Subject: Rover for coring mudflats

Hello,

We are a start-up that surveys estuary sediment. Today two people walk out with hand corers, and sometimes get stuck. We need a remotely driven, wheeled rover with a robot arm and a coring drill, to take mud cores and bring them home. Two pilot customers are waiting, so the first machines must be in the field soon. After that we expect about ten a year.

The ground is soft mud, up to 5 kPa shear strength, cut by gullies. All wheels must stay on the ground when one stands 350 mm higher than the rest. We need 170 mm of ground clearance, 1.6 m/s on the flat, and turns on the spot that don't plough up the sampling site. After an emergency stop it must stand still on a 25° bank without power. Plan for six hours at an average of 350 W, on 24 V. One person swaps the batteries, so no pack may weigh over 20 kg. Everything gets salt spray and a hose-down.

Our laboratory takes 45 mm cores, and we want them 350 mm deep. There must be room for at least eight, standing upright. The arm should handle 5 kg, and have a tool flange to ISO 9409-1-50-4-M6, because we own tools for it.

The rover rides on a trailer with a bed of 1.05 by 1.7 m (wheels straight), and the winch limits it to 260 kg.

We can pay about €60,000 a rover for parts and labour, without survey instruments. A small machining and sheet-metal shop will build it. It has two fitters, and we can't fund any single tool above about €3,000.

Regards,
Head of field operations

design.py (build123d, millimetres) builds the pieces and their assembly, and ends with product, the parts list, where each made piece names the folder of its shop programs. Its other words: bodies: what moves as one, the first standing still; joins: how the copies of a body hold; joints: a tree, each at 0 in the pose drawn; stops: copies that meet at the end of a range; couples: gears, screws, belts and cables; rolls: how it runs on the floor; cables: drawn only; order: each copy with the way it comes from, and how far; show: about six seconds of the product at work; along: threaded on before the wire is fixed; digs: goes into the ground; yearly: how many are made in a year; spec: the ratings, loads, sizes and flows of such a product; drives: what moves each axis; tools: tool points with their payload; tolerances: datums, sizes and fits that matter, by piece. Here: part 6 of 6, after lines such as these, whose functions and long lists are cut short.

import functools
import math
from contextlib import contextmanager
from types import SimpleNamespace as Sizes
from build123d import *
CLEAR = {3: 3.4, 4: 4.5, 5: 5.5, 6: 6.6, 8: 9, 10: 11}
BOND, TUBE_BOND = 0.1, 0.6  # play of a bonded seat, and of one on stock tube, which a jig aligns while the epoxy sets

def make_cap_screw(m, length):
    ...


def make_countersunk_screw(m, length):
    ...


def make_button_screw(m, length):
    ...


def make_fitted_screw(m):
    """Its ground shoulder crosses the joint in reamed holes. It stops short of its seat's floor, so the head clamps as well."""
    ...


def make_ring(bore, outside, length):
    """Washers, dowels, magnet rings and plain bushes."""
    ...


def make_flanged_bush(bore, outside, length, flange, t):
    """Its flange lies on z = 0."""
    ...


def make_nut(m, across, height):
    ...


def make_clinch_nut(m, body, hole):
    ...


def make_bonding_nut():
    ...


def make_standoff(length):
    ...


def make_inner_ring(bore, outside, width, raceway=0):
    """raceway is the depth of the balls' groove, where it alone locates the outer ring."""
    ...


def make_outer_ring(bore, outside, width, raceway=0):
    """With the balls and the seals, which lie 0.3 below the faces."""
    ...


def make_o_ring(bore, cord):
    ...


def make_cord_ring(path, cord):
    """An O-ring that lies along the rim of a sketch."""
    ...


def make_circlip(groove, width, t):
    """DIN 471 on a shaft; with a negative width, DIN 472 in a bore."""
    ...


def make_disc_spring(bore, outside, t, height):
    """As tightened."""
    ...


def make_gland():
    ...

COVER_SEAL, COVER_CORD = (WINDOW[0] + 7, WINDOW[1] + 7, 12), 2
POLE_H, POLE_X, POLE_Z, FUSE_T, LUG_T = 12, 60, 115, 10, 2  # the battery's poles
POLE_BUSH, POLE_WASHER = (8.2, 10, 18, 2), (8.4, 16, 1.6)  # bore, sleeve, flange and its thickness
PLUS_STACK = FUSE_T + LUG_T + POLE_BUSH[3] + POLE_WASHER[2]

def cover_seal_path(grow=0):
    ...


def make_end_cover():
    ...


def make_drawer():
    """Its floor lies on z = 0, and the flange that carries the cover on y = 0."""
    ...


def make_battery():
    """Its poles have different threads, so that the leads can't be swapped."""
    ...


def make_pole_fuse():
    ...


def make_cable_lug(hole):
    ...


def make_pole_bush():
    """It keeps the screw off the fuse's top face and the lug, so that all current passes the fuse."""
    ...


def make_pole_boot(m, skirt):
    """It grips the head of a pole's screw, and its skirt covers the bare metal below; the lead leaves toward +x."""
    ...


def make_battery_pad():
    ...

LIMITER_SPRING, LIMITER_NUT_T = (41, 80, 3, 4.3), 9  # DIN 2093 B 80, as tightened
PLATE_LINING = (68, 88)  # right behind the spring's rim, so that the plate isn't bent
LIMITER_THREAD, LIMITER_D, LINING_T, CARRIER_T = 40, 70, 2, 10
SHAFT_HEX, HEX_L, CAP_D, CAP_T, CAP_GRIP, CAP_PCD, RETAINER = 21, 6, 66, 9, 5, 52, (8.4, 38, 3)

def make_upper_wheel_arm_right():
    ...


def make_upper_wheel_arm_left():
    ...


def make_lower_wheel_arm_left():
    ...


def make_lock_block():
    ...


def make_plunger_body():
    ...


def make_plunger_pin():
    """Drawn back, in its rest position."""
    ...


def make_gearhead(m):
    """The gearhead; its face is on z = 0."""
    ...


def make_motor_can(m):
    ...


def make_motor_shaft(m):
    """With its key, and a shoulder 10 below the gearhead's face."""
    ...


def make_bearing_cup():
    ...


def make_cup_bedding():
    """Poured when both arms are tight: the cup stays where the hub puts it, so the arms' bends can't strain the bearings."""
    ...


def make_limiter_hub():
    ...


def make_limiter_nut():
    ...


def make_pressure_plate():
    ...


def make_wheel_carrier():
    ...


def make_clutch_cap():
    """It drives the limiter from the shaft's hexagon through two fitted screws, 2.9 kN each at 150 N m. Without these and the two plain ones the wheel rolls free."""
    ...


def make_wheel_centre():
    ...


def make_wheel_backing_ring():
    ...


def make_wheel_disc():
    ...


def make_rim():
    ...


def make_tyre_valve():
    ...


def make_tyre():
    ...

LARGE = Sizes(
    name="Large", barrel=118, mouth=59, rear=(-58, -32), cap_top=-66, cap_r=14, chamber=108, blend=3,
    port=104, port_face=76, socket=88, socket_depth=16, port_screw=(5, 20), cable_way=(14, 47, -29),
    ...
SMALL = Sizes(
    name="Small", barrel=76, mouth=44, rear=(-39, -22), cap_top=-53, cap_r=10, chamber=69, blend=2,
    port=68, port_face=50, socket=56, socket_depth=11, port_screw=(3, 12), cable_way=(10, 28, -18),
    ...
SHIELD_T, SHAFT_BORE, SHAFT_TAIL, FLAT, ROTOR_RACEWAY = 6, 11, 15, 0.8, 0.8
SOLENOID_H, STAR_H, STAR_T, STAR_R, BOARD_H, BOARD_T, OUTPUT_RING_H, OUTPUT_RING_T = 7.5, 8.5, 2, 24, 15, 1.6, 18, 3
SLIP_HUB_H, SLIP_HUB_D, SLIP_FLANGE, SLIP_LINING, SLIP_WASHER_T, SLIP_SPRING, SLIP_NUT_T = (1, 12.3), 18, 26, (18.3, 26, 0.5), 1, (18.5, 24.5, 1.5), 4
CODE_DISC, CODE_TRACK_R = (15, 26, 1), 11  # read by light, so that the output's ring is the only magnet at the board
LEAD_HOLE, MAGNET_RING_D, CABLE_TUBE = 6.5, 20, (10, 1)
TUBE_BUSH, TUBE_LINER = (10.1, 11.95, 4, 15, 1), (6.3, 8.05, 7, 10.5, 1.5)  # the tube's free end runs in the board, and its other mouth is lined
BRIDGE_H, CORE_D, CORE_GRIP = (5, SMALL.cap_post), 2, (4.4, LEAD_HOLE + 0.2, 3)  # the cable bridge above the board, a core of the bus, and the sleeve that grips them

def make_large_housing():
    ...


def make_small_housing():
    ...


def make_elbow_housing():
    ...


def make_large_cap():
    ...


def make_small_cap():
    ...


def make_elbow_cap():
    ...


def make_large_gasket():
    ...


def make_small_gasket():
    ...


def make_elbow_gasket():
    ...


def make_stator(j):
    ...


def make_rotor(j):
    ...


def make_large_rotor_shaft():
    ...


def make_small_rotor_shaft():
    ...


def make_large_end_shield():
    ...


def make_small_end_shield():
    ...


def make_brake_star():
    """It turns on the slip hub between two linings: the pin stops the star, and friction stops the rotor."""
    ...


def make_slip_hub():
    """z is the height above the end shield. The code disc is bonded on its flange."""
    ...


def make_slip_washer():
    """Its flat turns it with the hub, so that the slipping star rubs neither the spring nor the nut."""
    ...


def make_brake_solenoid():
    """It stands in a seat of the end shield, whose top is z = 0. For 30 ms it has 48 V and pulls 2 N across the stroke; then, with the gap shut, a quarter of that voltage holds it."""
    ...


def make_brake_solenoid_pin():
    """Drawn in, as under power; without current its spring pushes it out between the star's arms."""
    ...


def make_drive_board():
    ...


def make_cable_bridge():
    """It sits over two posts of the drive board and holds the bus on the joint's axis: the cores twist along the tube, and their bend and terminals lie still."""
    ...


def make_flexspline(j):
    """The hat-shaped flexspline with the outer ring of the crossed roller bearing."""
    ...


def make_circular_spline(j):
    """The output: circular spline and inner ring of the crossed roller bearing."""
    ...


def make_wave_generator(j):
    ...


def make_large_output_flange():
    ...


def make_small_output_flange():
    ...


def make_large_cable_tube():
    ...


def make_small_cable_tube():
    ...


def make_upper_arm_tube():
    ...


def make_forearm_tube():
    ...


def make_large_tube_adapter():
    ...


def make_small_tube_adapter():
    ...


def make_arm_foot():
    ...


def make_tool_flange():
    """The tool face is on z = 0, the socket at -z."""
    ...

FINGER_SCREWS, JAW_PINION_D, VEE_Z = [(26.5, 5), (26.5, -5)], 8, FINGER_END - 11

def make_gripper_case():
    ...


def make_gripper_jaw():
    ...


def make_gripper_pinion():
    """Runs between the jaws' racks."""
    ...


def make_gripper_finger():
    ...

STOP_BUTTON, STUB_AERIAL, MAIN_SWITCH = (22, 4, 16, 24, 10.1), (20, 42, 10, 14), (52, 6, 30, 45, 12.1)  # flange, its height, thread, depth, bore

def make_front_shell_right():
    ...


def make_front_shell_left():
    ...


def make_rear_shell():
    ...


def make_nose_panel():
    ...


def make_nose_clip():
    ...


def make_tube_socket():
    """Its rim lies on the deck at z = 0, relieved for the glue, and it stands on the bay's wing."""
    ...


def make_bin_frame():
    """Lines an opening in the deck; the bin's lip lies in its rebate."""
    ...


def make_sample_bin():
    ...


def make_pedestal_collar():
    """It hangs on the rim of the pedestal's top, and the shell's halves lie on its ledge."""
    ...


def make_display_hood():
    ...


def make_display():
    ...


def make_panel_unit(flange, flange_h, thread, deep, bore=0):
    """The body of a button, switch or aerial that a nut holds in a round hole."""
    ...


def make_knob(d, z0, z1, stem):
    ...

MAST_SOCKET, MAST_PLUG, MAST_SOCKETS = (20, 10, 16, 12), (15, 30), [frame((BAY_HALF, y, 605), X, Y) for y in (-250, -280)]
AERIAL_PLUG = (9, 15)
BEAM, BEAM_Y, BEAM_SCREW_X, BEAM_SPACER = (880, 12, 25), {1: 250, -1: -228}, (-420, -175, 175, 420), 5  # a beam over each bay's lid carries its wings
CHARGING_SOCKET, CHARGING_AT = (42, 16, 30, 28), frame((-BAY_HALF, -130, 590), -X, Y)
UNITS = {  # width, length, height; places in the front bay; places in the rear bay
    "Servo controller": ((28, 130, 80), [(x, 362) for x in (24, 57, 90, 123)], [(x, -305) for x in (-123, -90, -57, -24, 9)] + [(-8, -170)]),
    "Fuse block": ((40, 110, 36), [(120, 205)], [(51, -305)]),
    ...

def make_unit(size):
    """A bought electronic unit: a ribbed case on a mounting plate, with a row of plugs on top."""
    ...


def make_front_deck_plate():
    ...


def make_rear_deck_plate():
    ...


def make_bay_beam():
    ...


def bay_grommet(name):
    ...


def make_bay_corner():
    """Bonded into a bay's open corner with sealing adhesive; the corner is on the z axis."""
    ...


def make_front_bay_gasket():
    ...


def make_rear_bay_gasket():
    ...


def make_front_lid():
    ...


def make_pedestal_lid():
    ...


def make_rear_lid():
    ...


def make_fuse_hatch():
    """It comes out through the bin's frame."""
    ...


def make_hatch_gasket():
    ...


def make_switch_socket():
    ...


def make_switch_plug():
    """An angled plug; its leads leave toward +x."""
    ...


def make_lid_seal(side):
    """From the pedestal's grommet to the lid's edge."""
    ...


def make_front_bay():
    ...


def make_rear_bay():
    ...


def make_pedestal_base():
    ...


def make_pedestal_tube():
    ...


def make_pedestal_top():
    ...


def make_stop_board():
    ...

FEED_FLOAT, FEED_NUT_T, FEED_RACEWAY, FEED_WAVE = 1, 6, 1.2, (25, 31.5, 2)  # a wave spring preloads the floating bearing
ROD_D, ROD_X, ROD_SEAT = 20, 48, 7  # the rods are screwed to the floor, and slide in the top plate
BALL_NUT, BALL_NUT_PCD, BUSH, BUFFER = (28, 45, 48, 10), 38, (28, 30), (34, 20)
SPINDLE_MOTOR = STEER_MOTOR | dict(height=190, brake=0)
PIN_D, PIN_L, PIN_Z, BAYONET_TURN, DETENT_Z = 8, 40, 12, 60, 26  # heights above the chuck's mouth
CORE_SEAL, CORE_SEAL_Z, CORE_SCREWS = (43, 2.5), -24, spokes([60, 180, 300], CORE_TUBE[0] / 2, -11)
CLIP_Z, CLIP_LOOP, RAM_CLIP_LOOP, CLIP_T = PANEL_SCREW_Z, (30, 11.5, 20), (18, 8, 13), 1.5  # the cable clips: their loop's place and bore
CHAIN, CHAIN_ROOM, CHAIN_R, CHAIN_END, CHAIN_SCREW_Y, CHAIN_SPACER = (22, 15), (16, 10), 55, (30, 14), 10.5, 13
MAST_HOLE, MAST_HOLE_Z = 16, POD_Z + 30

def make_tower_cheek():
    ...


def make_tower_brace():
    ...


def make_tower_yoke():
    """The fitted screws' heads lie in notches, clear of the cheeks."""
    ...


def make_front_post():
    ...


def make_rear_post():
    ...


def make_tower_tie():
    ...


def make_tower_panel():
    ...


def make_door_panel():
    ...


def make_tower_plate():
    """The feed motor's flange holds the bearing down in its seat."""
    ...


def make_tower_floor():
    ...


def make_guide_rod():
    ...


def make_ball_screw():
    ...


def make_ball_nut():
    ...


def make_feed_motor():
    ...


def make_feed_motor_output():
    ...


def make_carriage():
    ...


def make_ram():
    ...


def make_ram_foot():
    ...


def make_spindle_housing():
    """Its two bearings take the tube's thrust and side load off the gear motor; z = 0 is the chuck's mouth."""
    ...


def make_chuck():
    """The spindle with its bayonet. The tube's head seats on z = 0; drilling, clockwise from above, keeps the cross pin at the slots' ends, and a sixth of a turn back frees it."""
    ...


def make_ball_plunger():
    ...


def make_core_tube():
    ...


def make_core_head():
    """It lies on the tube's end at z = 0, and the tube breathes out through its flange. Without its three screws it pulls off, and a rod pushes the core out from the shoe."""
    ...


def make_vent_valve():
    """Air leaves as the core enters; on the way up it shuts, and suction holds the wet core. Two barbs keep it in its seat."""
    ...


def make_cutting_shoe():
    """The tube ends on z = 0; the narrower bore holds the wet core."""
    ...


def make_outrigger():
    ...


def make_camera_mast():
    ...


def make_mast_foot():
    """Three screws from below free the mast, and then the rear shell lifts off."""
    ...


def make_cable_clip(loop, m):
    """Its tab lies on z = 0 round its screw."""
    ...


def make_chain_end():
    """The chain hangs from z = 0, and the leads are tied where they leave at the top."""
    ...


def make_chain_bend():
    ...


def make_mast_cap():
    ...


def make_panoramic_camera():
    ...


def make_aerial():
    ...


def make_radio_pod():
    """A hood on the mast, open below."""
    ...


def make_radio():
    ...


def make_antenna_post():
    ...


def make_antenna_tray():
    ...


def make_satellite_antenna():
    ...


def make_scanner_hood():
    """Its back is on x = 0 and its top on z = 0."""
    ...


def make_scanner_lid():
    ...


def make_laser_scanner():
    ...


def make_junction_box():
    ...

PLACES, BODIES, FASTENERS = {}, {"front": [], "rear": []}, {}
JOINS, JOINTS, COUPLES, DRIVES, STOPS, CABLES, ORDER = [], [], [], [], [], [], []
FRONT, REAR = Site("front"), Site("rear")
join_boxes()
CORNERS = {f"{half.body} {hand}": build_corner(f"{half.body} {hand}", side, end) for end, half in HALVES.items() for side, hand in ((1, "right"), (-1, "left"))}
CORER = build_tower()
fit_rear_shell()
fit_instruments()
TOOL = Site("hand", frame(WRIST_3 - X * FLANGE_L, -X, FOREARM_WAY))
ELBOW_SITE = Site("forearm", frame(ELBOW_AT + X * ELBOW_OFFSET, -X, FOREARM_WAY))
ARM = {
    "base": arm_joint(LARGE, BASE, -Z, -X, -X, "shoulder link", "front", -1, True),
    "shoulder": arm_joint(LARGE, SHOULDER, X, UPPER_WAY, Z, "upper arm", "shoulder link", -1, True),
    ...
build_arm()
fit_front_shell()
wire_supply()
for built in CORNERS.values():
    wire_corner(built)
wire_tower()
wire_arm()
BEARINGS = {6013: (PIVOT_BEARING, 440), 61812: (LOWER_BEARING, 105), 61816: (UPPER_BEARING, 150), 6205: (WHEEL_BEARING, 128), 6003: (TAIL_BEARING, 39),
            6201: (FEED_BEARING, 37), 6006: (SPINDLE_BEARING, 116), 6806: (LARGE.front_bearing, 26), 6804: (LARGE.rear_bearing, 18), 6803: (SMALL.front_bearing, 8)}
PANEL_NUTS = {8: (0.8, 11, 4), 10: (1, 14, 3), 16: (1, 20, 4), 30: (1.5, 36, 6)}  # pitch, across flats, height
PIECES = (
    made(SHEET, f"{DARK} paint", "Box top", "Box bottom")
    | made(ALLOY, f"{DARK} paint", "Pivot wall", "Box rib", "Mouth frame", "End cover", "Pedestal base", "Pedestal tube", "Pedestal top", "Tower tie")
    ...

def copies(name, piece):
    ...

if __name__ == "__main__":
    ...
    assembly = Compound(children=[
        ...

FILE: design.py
        *copies("Cable gland", make_gland()),  # Cable gland
        *copies("Lock block", make_lock_block()),  # Lock block
        *copies("Cap screw M4x30", make_cap_screw(4, 30)),  # Cap screw M4x30
        *copies("Lock plunger", make_plunger_body()),  # Lock plunger
        *copies("Lock plunger pin", make_plunger_pin()),  # Lock plunger pin
        *copies("Countersunk screw M8x25", make_countersunk_screw(8, 25)),  # Countersunk screw M8x25
        *copies("Bearing cup", make_bearing_cup()),  # Bearing cup
        *copies("Bearing 61816 outer ring", make_outer_ring(*BEARINGS[61816][0])),  # Bearing 61816 outer ring
        *copies("Bearing 61816 inner ring", make_inner_ring(*BEARINGS[61816][0])),  # Bearing 61816 inner ring
        *copies("Upper wheel arm right", make_upper_wheel_arm_right()),  # Upper wheel arm right
        *copies("Cup bedding", make_cup_bedding()),  # Cup bedding
        *copies("Limiter hub", make_limiter_hub()),  # Limiter hub
        *copies("Friction lining", make_ring(LIMITER_THREAD + 1, LIMITER_D, LINING_T)),  # Friction lining
        *copies("Wheel carrier", make_wheel_carrier()),  # Wheel carrier
        *copies("Pressure plate", make_pressure_plate()),  # Pressure plate
        *copies("Plate lining", make_ring(*PLATE_LINING, LINING_T)),  # Plate lining
        *copies("Disc spring", make_disc_spring(*LIMITER_SPRING)),  # Disc spring
        *copies("Limiter nut", make_limiter_nut()),  # Limiter nut
        *copies("Clutch cap", make_clutch_cap()),  # Clutch cap
        *copies("Fitted screw M5", make_fitted_screw(5)),  # Fitted screw M5
        *copies("Hub washer", make_ring(*RETAINER)),  # Hub washer
        *copies("Cap screw M8x16", make_cap_screw(8, 16)),  # Cap screw M8x16
        *copies("Wheel backing ring", make_wheel_backing_ring()),  # Wheel backing ring
        *copies("Rim", make_rim()),  # Rim
        *copies("Wheel disc", make_wheel_disc()),  # Wheel disc
        *copies("Tyre valve", make_tyre_valve()),  # Tyre valve
        *copies("Panel nut M8", make_nut(8, *PANEL_NUTS[8][1:])),  # Panel nut M8
        *copies("Tyre", make_tyre()),  # Tyre
        *copies("Wheel centre", make_wheel_centre()),  # Wheel centre
        *copies("Countersunk screw M10x25", make_countersunk_screw(10, 25)),  # Countersunk screw M10x25
        *copies("Lower wheel arm left", make_lower_wheel_arm_left()),  # Lower wheel arm left
        *copies("Upper wheel arm left", make_upper_wheel_arm_left()),  # Upper wheel arm left
        *copies("Drawer", make_drawer()),  # Drawer
        *copies("Clinch nut M5", make_clinch_nut(5, 8.7, 6.4)),  # Clinch nut M5
        *copies("Battery pad", make_battery_pad()),  # Battery pad
        *copies("End cover", make_end_cover()),  # End cover
        *copies("Cover O-ring", make_cord_ring(cover_seal_path(), COVER_CORD)),  # Cover O-ring
        *copies("Sealing screw M5x12", make_countersunk_screw(5, 12)),  # Sealing screw M5x12
        *copies("Battery", make_battery()),  # Battery
        *copies("Pole fuse", make_pole_fuse()),  # Pole fuse
        *copies("Plus lug", make_cable_lug(POLE_BUSH[1] + 0.3)),  # Plus lug
        *copies("Pole bush", make_pole_bush()),  # Pole bush
        *copies("Pole washer", make_ring(*POLE_WASHER)),  # Pole washer
        *copies("Pole screw M8x25", make_cap_screw(8, 25)),  # Pole screw M8x25
        *copies("Plus boot", make_pole_boot(8, PLUS_STACK - FUSE_T)),  # Plus boot
        *copies("Cable lug", make_cable_lug(CLEAR[6])),  # Cable lug
        *copies("Pole screw M6x10", make_cap_screw(6, 10)),  # Pole screw M6x10
        *copies("Minus boot", make_pole_boot(6, 10)),  # Minus boot
        *copies("Front deck plate", make_front_deck_plate()),  # Front deck plate
        *copies("Front bay", make_front_bay()),  # Front bay
        *copies("Clinch nut M4", make_clinch_nut(4, 7.9, 5.4)),  # Clinch nut M4
        *copies("Bay corner", make_bay_corner()),  # Bay corner
        *copies("Bay grommet", bay_grommet("Bay grommet")),  # Bay grommet
        *copies("Servo controller", make_unit(UNITS["Servo controller"][0])),  # Servo controller
        *copies("Fuse block", make_unit(UNITS["Fuse block"][0])),  # Fuse block
        *copies("Arm converter", make_unit(UNITS["Arm converter"][0])),  # Arm converter
        *copies("Arm controller", make_unit(UNITS["Arm controller"][0])),  # Arm controller
        *copies("Shunt regulator", make_unit(UNITS["Shunt regulator"][0])),  # Shunt regulator
        *copies("Drive shunt", make_unit(UNITS["Drive shunt"][0])),  # Drive shunt
        *copies("Cap screw M4x10", make_cap_screw(4, 10)),  # Cap screw M4x10
        *copies("Rear deck plate", make_rear_deck_plate()),  # Rear deck plate
        *copies("Tower cheek", make_tower_cheek()),  # Tower cheek
        *copies("Tower brace", make_tower_brace()),  # Tower brace
        *copies("Rear bay", make_rear_bay()),  # Rear bay
        *copies("Tower grommet", bay_grommet("Tower grommet")),  # Tower grommet
        *copies("Charging socket", make_panel_unit(*CHARGING_SOCKET)),  # Charging socket
        *copies("Mast socket", make_panel_unit(*MAST_SOCKET)),  # Mast socket
        *copies("Mast plug", make_ring(0, *MAST_PLUG)),  # Mast plug
        *copies("Panel nut M30", make_nut(30, *PANEL_NUTS[30][1:])),  # Panel nut M30
        *copies("Inertial unit", make_unit(UNITS["Inertial unit"][0])),  # Inertial unit
        *copies("Computer", make_unit(UNITS["Computer"][0])),  # Computer
        *copies("Main contactor", make_unit(UNITS["Main contactor"][0])),  # Main contactor
        *copies("Standoff 12", make_standoff(12)),  # Standoff 12
        *copies("Stop board", make_stop_board()),  # Stop board
        *copies("Pedestal base", make_pedestal_base()),  # Pedestal base
        *copies("Pedestal tube", make_pedestal_tube()),  # Pedestal tube
        *copies("Pedestal top", make_pedestal_top()),  # Pedestal top
        *copies("Pedestal collar", make_pedestal_collar()),  # Pedestal collar
        *copies("Tower floor", make_tower_floor()),  # Tower floor
        *copies("Wave spring", make_ring(*FEED_WAVE)),  # Wave spring
        *copies("Rear post", make_rear_post()),  # Rear post
        *copies("Front post", make_front_post()),  # Front post
        *copies("Countersunk screw M6x25", make_countersunk_screw(6, 25)),  # Countersunk screw M6x25
        *copies("Guide rod", make_guide_rod()),  # Guide rod
        *copies("Buffer ring", make_ring(ROD_D - 0.5, *BUFFER)),  # Buffer ring
        *copies("Carriage", make_carriage()),  # Carriage
        *copies("Linear bush", make_ring(ROD_D + 0.06, BUSH[0] - 0.04, BUSH[1])),  # Linear bush
        *copies("Ball nut", make_ball_nut()),  # Ball nut
        *copies("Ball screw", make_ball_screw()),  # Ball screw
        *copies("Cap screw M5x20", make_cap_screw(5, 20)),  # Cap screw M5x20
        *copies("Bearing 6201 outer ring", make_outer_ring(*BEARINGS[6201][0], FEED_RACEWAY)),  # Bearing 6201 outer ring
        *copies("Bearing 6201 inner ring", make_inner_ring(*BEARINGS[6201][0], FEED_RACEWAY)),  # Bearing 6201 inner ring
        *copies("Ram", make_ram()),  # Ram
        *copies("Ram foot", make_ram_foot()),  # Ram foot
        *copies("Spindle gearhead", make_gearhead(SPINDLE_MOTOR)),  # Spindle gearhead
        *copies("Spindle motor", make_motor_can(SPINDLE_MOTOR)),  # Spindle motor
        *copies("Spindle motor shaft", make_motor_shaft(SPINDLE_MOTOR)),  # Spindle motor shaft
        *copies("Spindle housing", make_spindle_housing()),  # Spindle housing
        *copies("Bearing 6006 outer ring", make_outer_ring(*BEARINGS[6006][0])),  # Bearing 6006 outer ring
        *copies("Bearing 6006 inner ring", make_inner_ring(*BEARINGS[6006][0])),  # Bearing 6006 inner ring
        *copies("Chuck", make_chuck()),  # Chuck
        *copies("Shaft circlip 30", make_circlip(28.6, 3.5, 1.5)),  # Shaft circlip 30
        *copies("Ball plunger", make_ball_plunger()),  # Ball plunger
        *copies("Button screw M5x12", make_button_screw(5, 12)),  # Button screw M5x12
        *copies("Tower plate", make_tower_plate()),  # Tower plate
        *copies("Antenna post", make_antenna_post()),  # Antenna post
        *copies("Feed screw nut", make_nut(12, 18, FEED_NUT_T)),  # Feed screw nut
        *copies("Feed motor", make_feed_motor()),  # Feed motor

        *copies("Feed motor output", make_feed_motor_output()),  # Feed motor output
        *copies("Cap screw M4x16", make_cap_screw(4, 16)),  # Cap screw M4x16
        *copies("Cable clip", make_cable_clip(CLIP_LOOP, 4)),  # Cable clip
        *copies("Ram clip", make_cable_clip(RAM_CLIP_LOOP, 5)),  # Ram clip
        *copies("Chain end", make_chain_end()),  # Chain end
        *copies("Chain bend", make_chain_bend()),  # Chain bend
        *copies("Chain spacer", make_ring(4.3, 10, CHAIN_SPACER)),  # Chain spacer
        *copies("Tower tie", make_tower_tie()),  # Tower tie
        *copies("Door panel", make_door_panel()),  # Door panel
        *copies("Tower panel", make_tower_panel()),  # Tower panel
        *copies("Scanner hood", make_scanner_hood()),  # Scanner hood
        *copies("Laser scanner", make_laser_scanner()),  # Laser scanner
        *copies("Scanner lid", make_scanner_lid()),  # Scanner lid
        *copies("Junction box", make_junction_box()),  # Junction box
        *copies("Button screw M4x30", make_button_screw(4, 30)),  # Button screw M4x30
        *copies("Button screw M4x16", make_button_screw(4, 16)),  # Button screw M4x16
        *copies("Tower yoke", make_tower_yoke()),  # Tower yoke
        *copies("Fitted screw M6", make_fitted_screw(6)),  # Fitted screw M6
        *copies("Button screw M8x30", make_button_screw(8, 30)),  # Button screw M8x30
        *copies("Outrigger", make_outrigger()),  # Outrigger
        *copies("Core head", make_core_head()),  # Core head
        *copies("Vent valve", make_vent_valve()),  # Vent valve
        *copies("Bayonet pin", make_ring(0, PIN_D, PIN_L)),  # Bayonet pin
        *copies("Core O-ring", make_o_ring(*CORE_SEAL)),  # Core O-ring
        *copies("Core tube", make_core_tube()),  # Core tube
        *copies("Cutting shoe", make_cutting_shoe()),  # Cutting shoe
        *copies("Front bay gasket", make_front_bay_gasket()),  # Front bay gasket
        *copies("Pedestal grommet", bay_grommet("Pedestal grommet")),  # Pedestal grommet
        *copies("Pedestal lid", make_pedestal_lid()),  # Pedestal lid
        *copies("Console grommet", bay_grommet("Console grommet")),  # Console grommet
        *copies("Right lid seal", make_lid_seal(1)),  # Right lid seal
        *copies("Left lid seal", make_lid_seal(-1)),  # Left lid seal
        *copies("Front lid", make_front_lid()),  # Front lid
        *copies("Beam spacer", make_ring(4.3, 10, BEAM_SPACER)),  # Beam spacer
        *copies("Bay beam", make_bay_beam()),  # Bay beam
        *copies("Cap screw M4x35", make_cap_screw(4, 35)),  # Cap screw M4x35
        *copies("Rear bay gasket", make_rear_bay_gasket()),  # Rear bay gasket
        *copies("Rear lid", make_rear_lid()),  # Rear lid
        *copies("Aerial grommet", bay_grommet("Aerial grommet")),  # Aerial grommet
        *copies("Switch socket", make_switch_socket()),  # Switch socket
        *copies("Hatch gasket", make_hatch_gasket()),  # Hatch gasket
        *copies("Fuse hatch", make_fuse_hatch()),  # Fuse hatch
        *copies("Switch plug", make_switch_plug()),  # Switch plug
        *copies("Aerial plug", make_ring(0, *AERIAL_PLUG)),  # Aerial plug
        *copies("Rear shell", make_rear_shell()),  # Rear shell
        *copies("Stub aerial", make_panel_unit(*STUB_AERIAL)),  # Stub aerial
        *copies("Panel nut M10", make_nut(10, *PANEL_NUTS[10][1:])),  # Panel nut M10
        *copies("Main switch", make_panel_unit(*MAIN_SWITCH)),  # Main switch
        *copies("Main switch knob", make_knob(32, 7, 22, 12)),  # Main switch knob
        *copies("Button screw M4x10", make_button_screw(4, 10)),  # Button screw M4x10
        *copies("Tube socket", make_tube_socket()),  # Tube socket
        *copies("Bin frame", make_bin_frame()),  # Bin frame
        *copies("Sample bin", make_sample_bin()),  # Sample bin
        *copies("Camera mast", make_camera_mast()),  # Camera mast
        *copies("Mast foot", make_mast_foot()),  # Mast foot
        *copies("Radio pod", make_radio_pod()),  # Radio pod
        *copies("Radio", make_radio()),  # Radio
        *copies("Mast grommet", make_ring(12, MAST_HOLE + 0.5, 8)),  # Mast grommet
        *copies("Mast cap", make_mast_cap()),  # Mast cap
        *copies("Panoramic camera", make_panoramic_camera()),  # Panoramic camera
        *copies("Aerial", make_aerial()),  # Aerial
        *copies("Antenna tray", make_antenna_tray()),  # Antenna tray
        *copies("Satellite antenna", make_satellite_antenna()),  # Satellite antenna
        *copies("Arm foot", make_arm_foot()),  # Arm foot
        *copies("Cap screw M8x25", make_cap_screw(8, 25)),  # Cap screw M8x25
        *copies("Large housing", make_large_housing()),  # Large housing
        *copies("Large bearing spring", make_ring(*LARGE.preload)),  # Large bearing spring
        *copies("Bearing 6806 outer ring", make_outer_ring(*BEARINGS[6806][0], ROTOR_RACEWAY)),  # Bearing 6806 outer ring
        *copies("Bearing 6806 inner ring", make_inner_ring(*BEARINGS[6806][0], ROTOR_RACEWAY)),  # Bearing 6806 inner ring
        *copies("Large stator", make_stator(LARGE)),  # Large stator
        *copies("Large rotor shaft", make_large_rotor_shaft()),  # Large rotor shaft
        *copies("Large rotor", make_rotor(LARGE)),  # Large rotor
        *copies("Large end shield", make_large_end_shield()),  # Large end shield
        *copies("Bearing 6804 outer ring", make_outer_ring(*BEARINGS[6804][0])),  # Bearing 6804 outer ring
        *copies("Bearing 6804 inner ring", make_inner_ring(*BEARINGS[6804][0])),  # Bearing 6804 inner ring
        *copies("Lead grommet", make_ring(4.5, LEAD_HOLE + 0.2, SHIELD_T + 1)),  # Lead grommet
        *copies("Brake solenoid", make_brake_solenoid()),  # Brake solenoid
        *copies("Brake solenoid pin", make_brake_solenoid_pin()),  # Brake solenoid pin
        *copies("Slip hub", make_slip_hub()),  # Slip hub
        *copies("Slip lining", make_ring(*SLIP_LINING)),  # Slip lining
        *copies("Brake star", make_brake_star()),  # Brake star
        *copies("Slip washer", make_slip_washer()),  # Slip washer
        *copies("Large slip spring", make_ring(*SLIP_SPRING)),  # Large slip spring
        *copies("Slip nut", make_nut(SLIP_HUB_D, 23, SLIP_NUT_T)),  # Slip nut
        *copies("Code disc", make_ring(*CODE_DISC)),  # Code disc
        *copies("Large flexspline", make_flexspline(LARGE)),  # Large flexspline
        *copies("Large circular spline", make_circular_spline(LARGE)),  # Large circular spline
        *copies("Large wave generator", make_wave_generator(LARGE)),  # Large wave generator
        *copies("Reducer screw M4x30", make_cap_screw(4, 30)),  # Reducer screw M4x30
        *copies("Large output flange", make_large_output_flange()),  # Large output flange
        *copies("Large O-ring", make_o_ring(*LARGE.seal)),  # Large O-ring
        *copies("Large cable tube", make_large_cable_tube()),  # Large cable tube
        *copies("Standoff 15", make_standoff(15)),  # Standoff 15
        *copies("Drive board", make_drive_board()),  # Drive board
        *copies("Tube liner", make_flanged_bush(*TUBE_LINER)),  # Tube liner
        *copies("Reducer screw M5x20", make_cap_screw(5, 20)),  # Reducer screw M5x20
        *copies("Tube bush", make_flanged_bush(*TUBE_BUSH)),  # Tube bush
        *copies("Cable bridge", make_cable_bridge()),  # Cable bridge
        *copies("Core grip", make_ring(*CORE_GRIP)),  # Core grip
        *copies("Washer M3", make_ring(3.2, 7, 0.5)),  # Washer M3
        *copies("Output magnet ring", make_ring(CABLE_TUBE[0] + BOND, MAGNET_RING_D, OUTPUT_RING_T)),  # Output magnet ring
        *copies("Standoff 25", make_standoff(25)),  # Standoff 25
        *copies("Large gasket", make_large_gasket()),  # Large gasket
        *copies("Large cap", make_large_cap()),  # Large cap
        *copies("Upper arm tube", make_upper_arm_tube()),  # Upper arm tube
        *copies("Large tube adapter", make_large_tube_adapter()),  # Large tube adapter
        *copies("Elbow housing", make_elbow_housing()),  # Elbow housing
        *copies("Standoff 50", make_standoff(50)),  # Standoff 50
        *copies("Elbow gasket", make_elbow_gasket()),  # Elbow gasket
        *copies("Elbow cap", make_elbow_cap()),  # Elbow cap
        *copies("Forearm tube", make_forearm_tube()),  # Forearm tube
        *copies("Small tube adapter", make_small_tube_adapter()),  # Small tube adapter
        *copies("Small housing", make_small_housing()),  # Small housing
        *copies("Small bearing spring", make_ring(*SMALL.preload)),  # Small bearing spring
        *copies("Bearing 6803 outer ring", make_outer_ring(*BEARINGS[6803][0], ROTOR_RACEWAY)),  # Bearing 6803 outer ring
        *copies("Bearing 6803 inner ring", make_inner_ring(*BEARINGS[6803][0], ROTOR_RACEWAY)),  # Bearing 6803 inner ring
        *copies("Small stator", make_stator(SMALL)),  # Small stator
        *copies("Small rotor shaft", make_small_rotor_shaft()),  # Small rotor shaft
        *copies("Small rotor", make_rotor(SMALL)),  # Small rotor
        *copies("Small end shield", make_small_end_shield()),  # Small end shield
        *copies("Cap screw M3x12", make_cap_screw(3, 12)),  # Cap screw M3x12
        *copies("Small slip spring", make_ring(*SLIP_SPRING)),  # Small slip spring
        *copies("Small flexspline", make_flexspline(SMALL)),  # Small flexspline
        *copies("Small circular spline", make_circular_spline(SMALL)),  # Small circular spline
        *copies("Small wave generator", make_wave_generator(SMALL)),  # Small wave generator
        *copies("Reducer screw M3x25", make_cap_screw(3, 25)),  # Reducer screw M3x25
        *copies("Small output flange", make_small_output_flange()),  # Small output flange
        *copies("Small O-ring", make_o_ring(*SMALL.seal)),  # Small O-ring
        *copies("Small cable tube", make_small_cable_tube()),  # Small cable tube
        *copies("Reducer screw M3x12", make_cap_screw(3, 12)),  # Reducer screw M3x12
        *copies("Standoff 8", make_standoff(8)),  # Standoff 8
        *copies("Small gasket", make_small_gasket()),  # Small gasket
        *copies("Small cap", make_small_cap()),  # Small cap
        *copies("Tool flange", make_tool_flange()),  # Tool flange
        *copies("Countersunk screw M3x12", make_countersunk_screw(3, 12)),  # Countersunk screw M3x12
        *copies("Tool dowel", make_ring(0, 6, 16)),  # Tool dowel
        *copies("Gripper", make_gripper_case()),  # Gripper
        *copies("Gripper pinion", make_gripper_pinion()),  # Gripper pinion
        *copies("Gripper jaw", make_gripper_jaw()),  # Gripper jaw
        *copies("Gripper finger", make_gripper_finger()),  # Gripper finger
        *copies("Front shell left", make_front_shell_left()),  # Front shell left
        *copies("Bonding nut", make_bonding_nut()),  # Bonding nut
        *copies("Display", make_display()),  # Display
        *copies("Display hood", make_display_hood()),  # Display hood
        *copies("Stop button", make_panel_unit(*STOP_BUTTON)),  # Stop button
        *copies("Stop button head", make_knob(30, 9, 21, 10)),  # Stop button head
        *copies("Panel nut M16", make_nut(16, *PANEL_NUTS[16][1:])),  # Panel nut M16
        *copies("Front shell right", make_front_shell_right()),  # Front shell right
        *copies("Nose panel", make_nose_panel()),  # Nose panel
        *copies("Nose clip", make_nose_clip()),  # Nose clip
        *copies("Button screw M5x16", make_button_screw(5, 16)),  # Button screw M5x16
    ])

BEFORE_DOOR, IN_DOOR, AT_CORER = [dict(zip(ARM, (base, *angles, base - 180, 90))) for base, *angles in ((150.7, 171.9, 134.1, -76.2), (155.9, 162.1, 113, -64.9), (161.46, 158.37, 104.8, -60.43))]
product = {
    "name": "Four-wheel-steered sampling rover with a six-axis arm",
    "yearly": 10,
    "pieces": PIECES,
    "bodies": BODIES,
    "joins": JOINS,
    "joints": JOINTS,
    "couples": COUPLES,
    "stops": STOPS,
    "drives": DRIVES,
    "tools": [{"on": "Tool flange-1", "at": TOOL.point(0, 0, VEE_Z), "payload_kg": 5}],
    "rolls": {"along": [0, 1, 0], "wheels": [c.wheel for c in CORNERS.values()]},
    "digs": CORER[:2],
    "tolerances": {"together": [["Clutch cap", "Limiter hub"], ["Tower yoke", "Front post"]]},  # the reamer goes through both before each fitted screw does
    # Rails. 24 V: two 60 Ah batteries in parallel, a 60 A fuse on each, main switch, contactor with its 100 A fuse, rear and front fuse block; 90 A peak on single cores of 16 mm2.
    #   A second bus of the rear block is fed ahead of the contactor: computer (and from it scanner, camera and radios), stop board and charging socket.
    #   Each servo controller has a 25 A fuse and a lead of 2 x 2.5 mm2.
    #   48 V, 12 A peak on 1.5 mm2: arm converter, arm controller, and on from drive board to drive board by 17.5 A screw terminals. The shunt regulator burns what the arm feeds back.
    #   Each board makes its own 12 V (gates) and 3.3 V (controller, encoders).
    # Wheel, steering, feed and spindle motors: one servo controller each by the orange lead of 3 x 1.5 mm2 (12 A lasting; 67 A for a second while a limiter slips).
    #   The grey leads carry Hall sensors and encoders, and the wheel, steering and feed brakes (24 V, up to 0.33 A) from each controller's brake output, which has a supply of its own.
    # Arm: each joint's drive board feeds its stator (J3) and brake solenoid (J4: 48 V to draw in, pulsed down to 12 V to hold), and reads its code disc and its magnet ring. The gripper takes 48 V and RS-485 from the last board.
    # Pivot encoder and display: arm controller. Inertial unit, scanner, camera, GNSS antenna and radios: computer, which commands all controllers over CAN.
    # Stop: the button's first contact (stop board J4) and a watchdog relay (J3, the computer's heartbeat) lie in series with the main contactor's coil (J2),
    #   the ten servo controllers' safe torque off inputs and the arm controller's safety input (J5). Its second contact and a second relay feed the wheel, steering and feed brakes (J5, 2.3 A),
    #   which take nothing from the motors' bus. The drive shunt clamps that bus at 30 V while the contactor is open.
    "cables": CABLES,
    "order": ORDER,
    "show": [
        {"move": {f"{name} steering": 53 for name in CORNERS}, "seconds": 0.6},  # ready to turn on the spot
        {"move": {f"{name} steering": 0 for name in CORNERS}, "seconds": 0.4},
        {"move": {"roll": 400}, "seconds": 0.8},
        {"move": {"feed": 560, "spindle": 720}, "seconds": 1.3},
        {"move": {"feed": 0, "spindle": 1440, "first jaw": -6} | BEFORE_DOOR, "seconds": 2},
        {"move": IN_DOOR, "seconds": 0.4},
        {"move": AT_CORER, "seconds": 0.4},
        {"move": {"first jaw": -13}, "seconds": 0.4},  # closes on the full tube's neck, to take it from the bayonet
    ],
    "spec": {"grams": 200000, "volts": 24, "watts": 350, "run_hours": 6, "size": [966, 1530, None]},  # the mass is an estimate: base 85 kg, batteries 32, arm 18.4, and 65 for the upper works
}
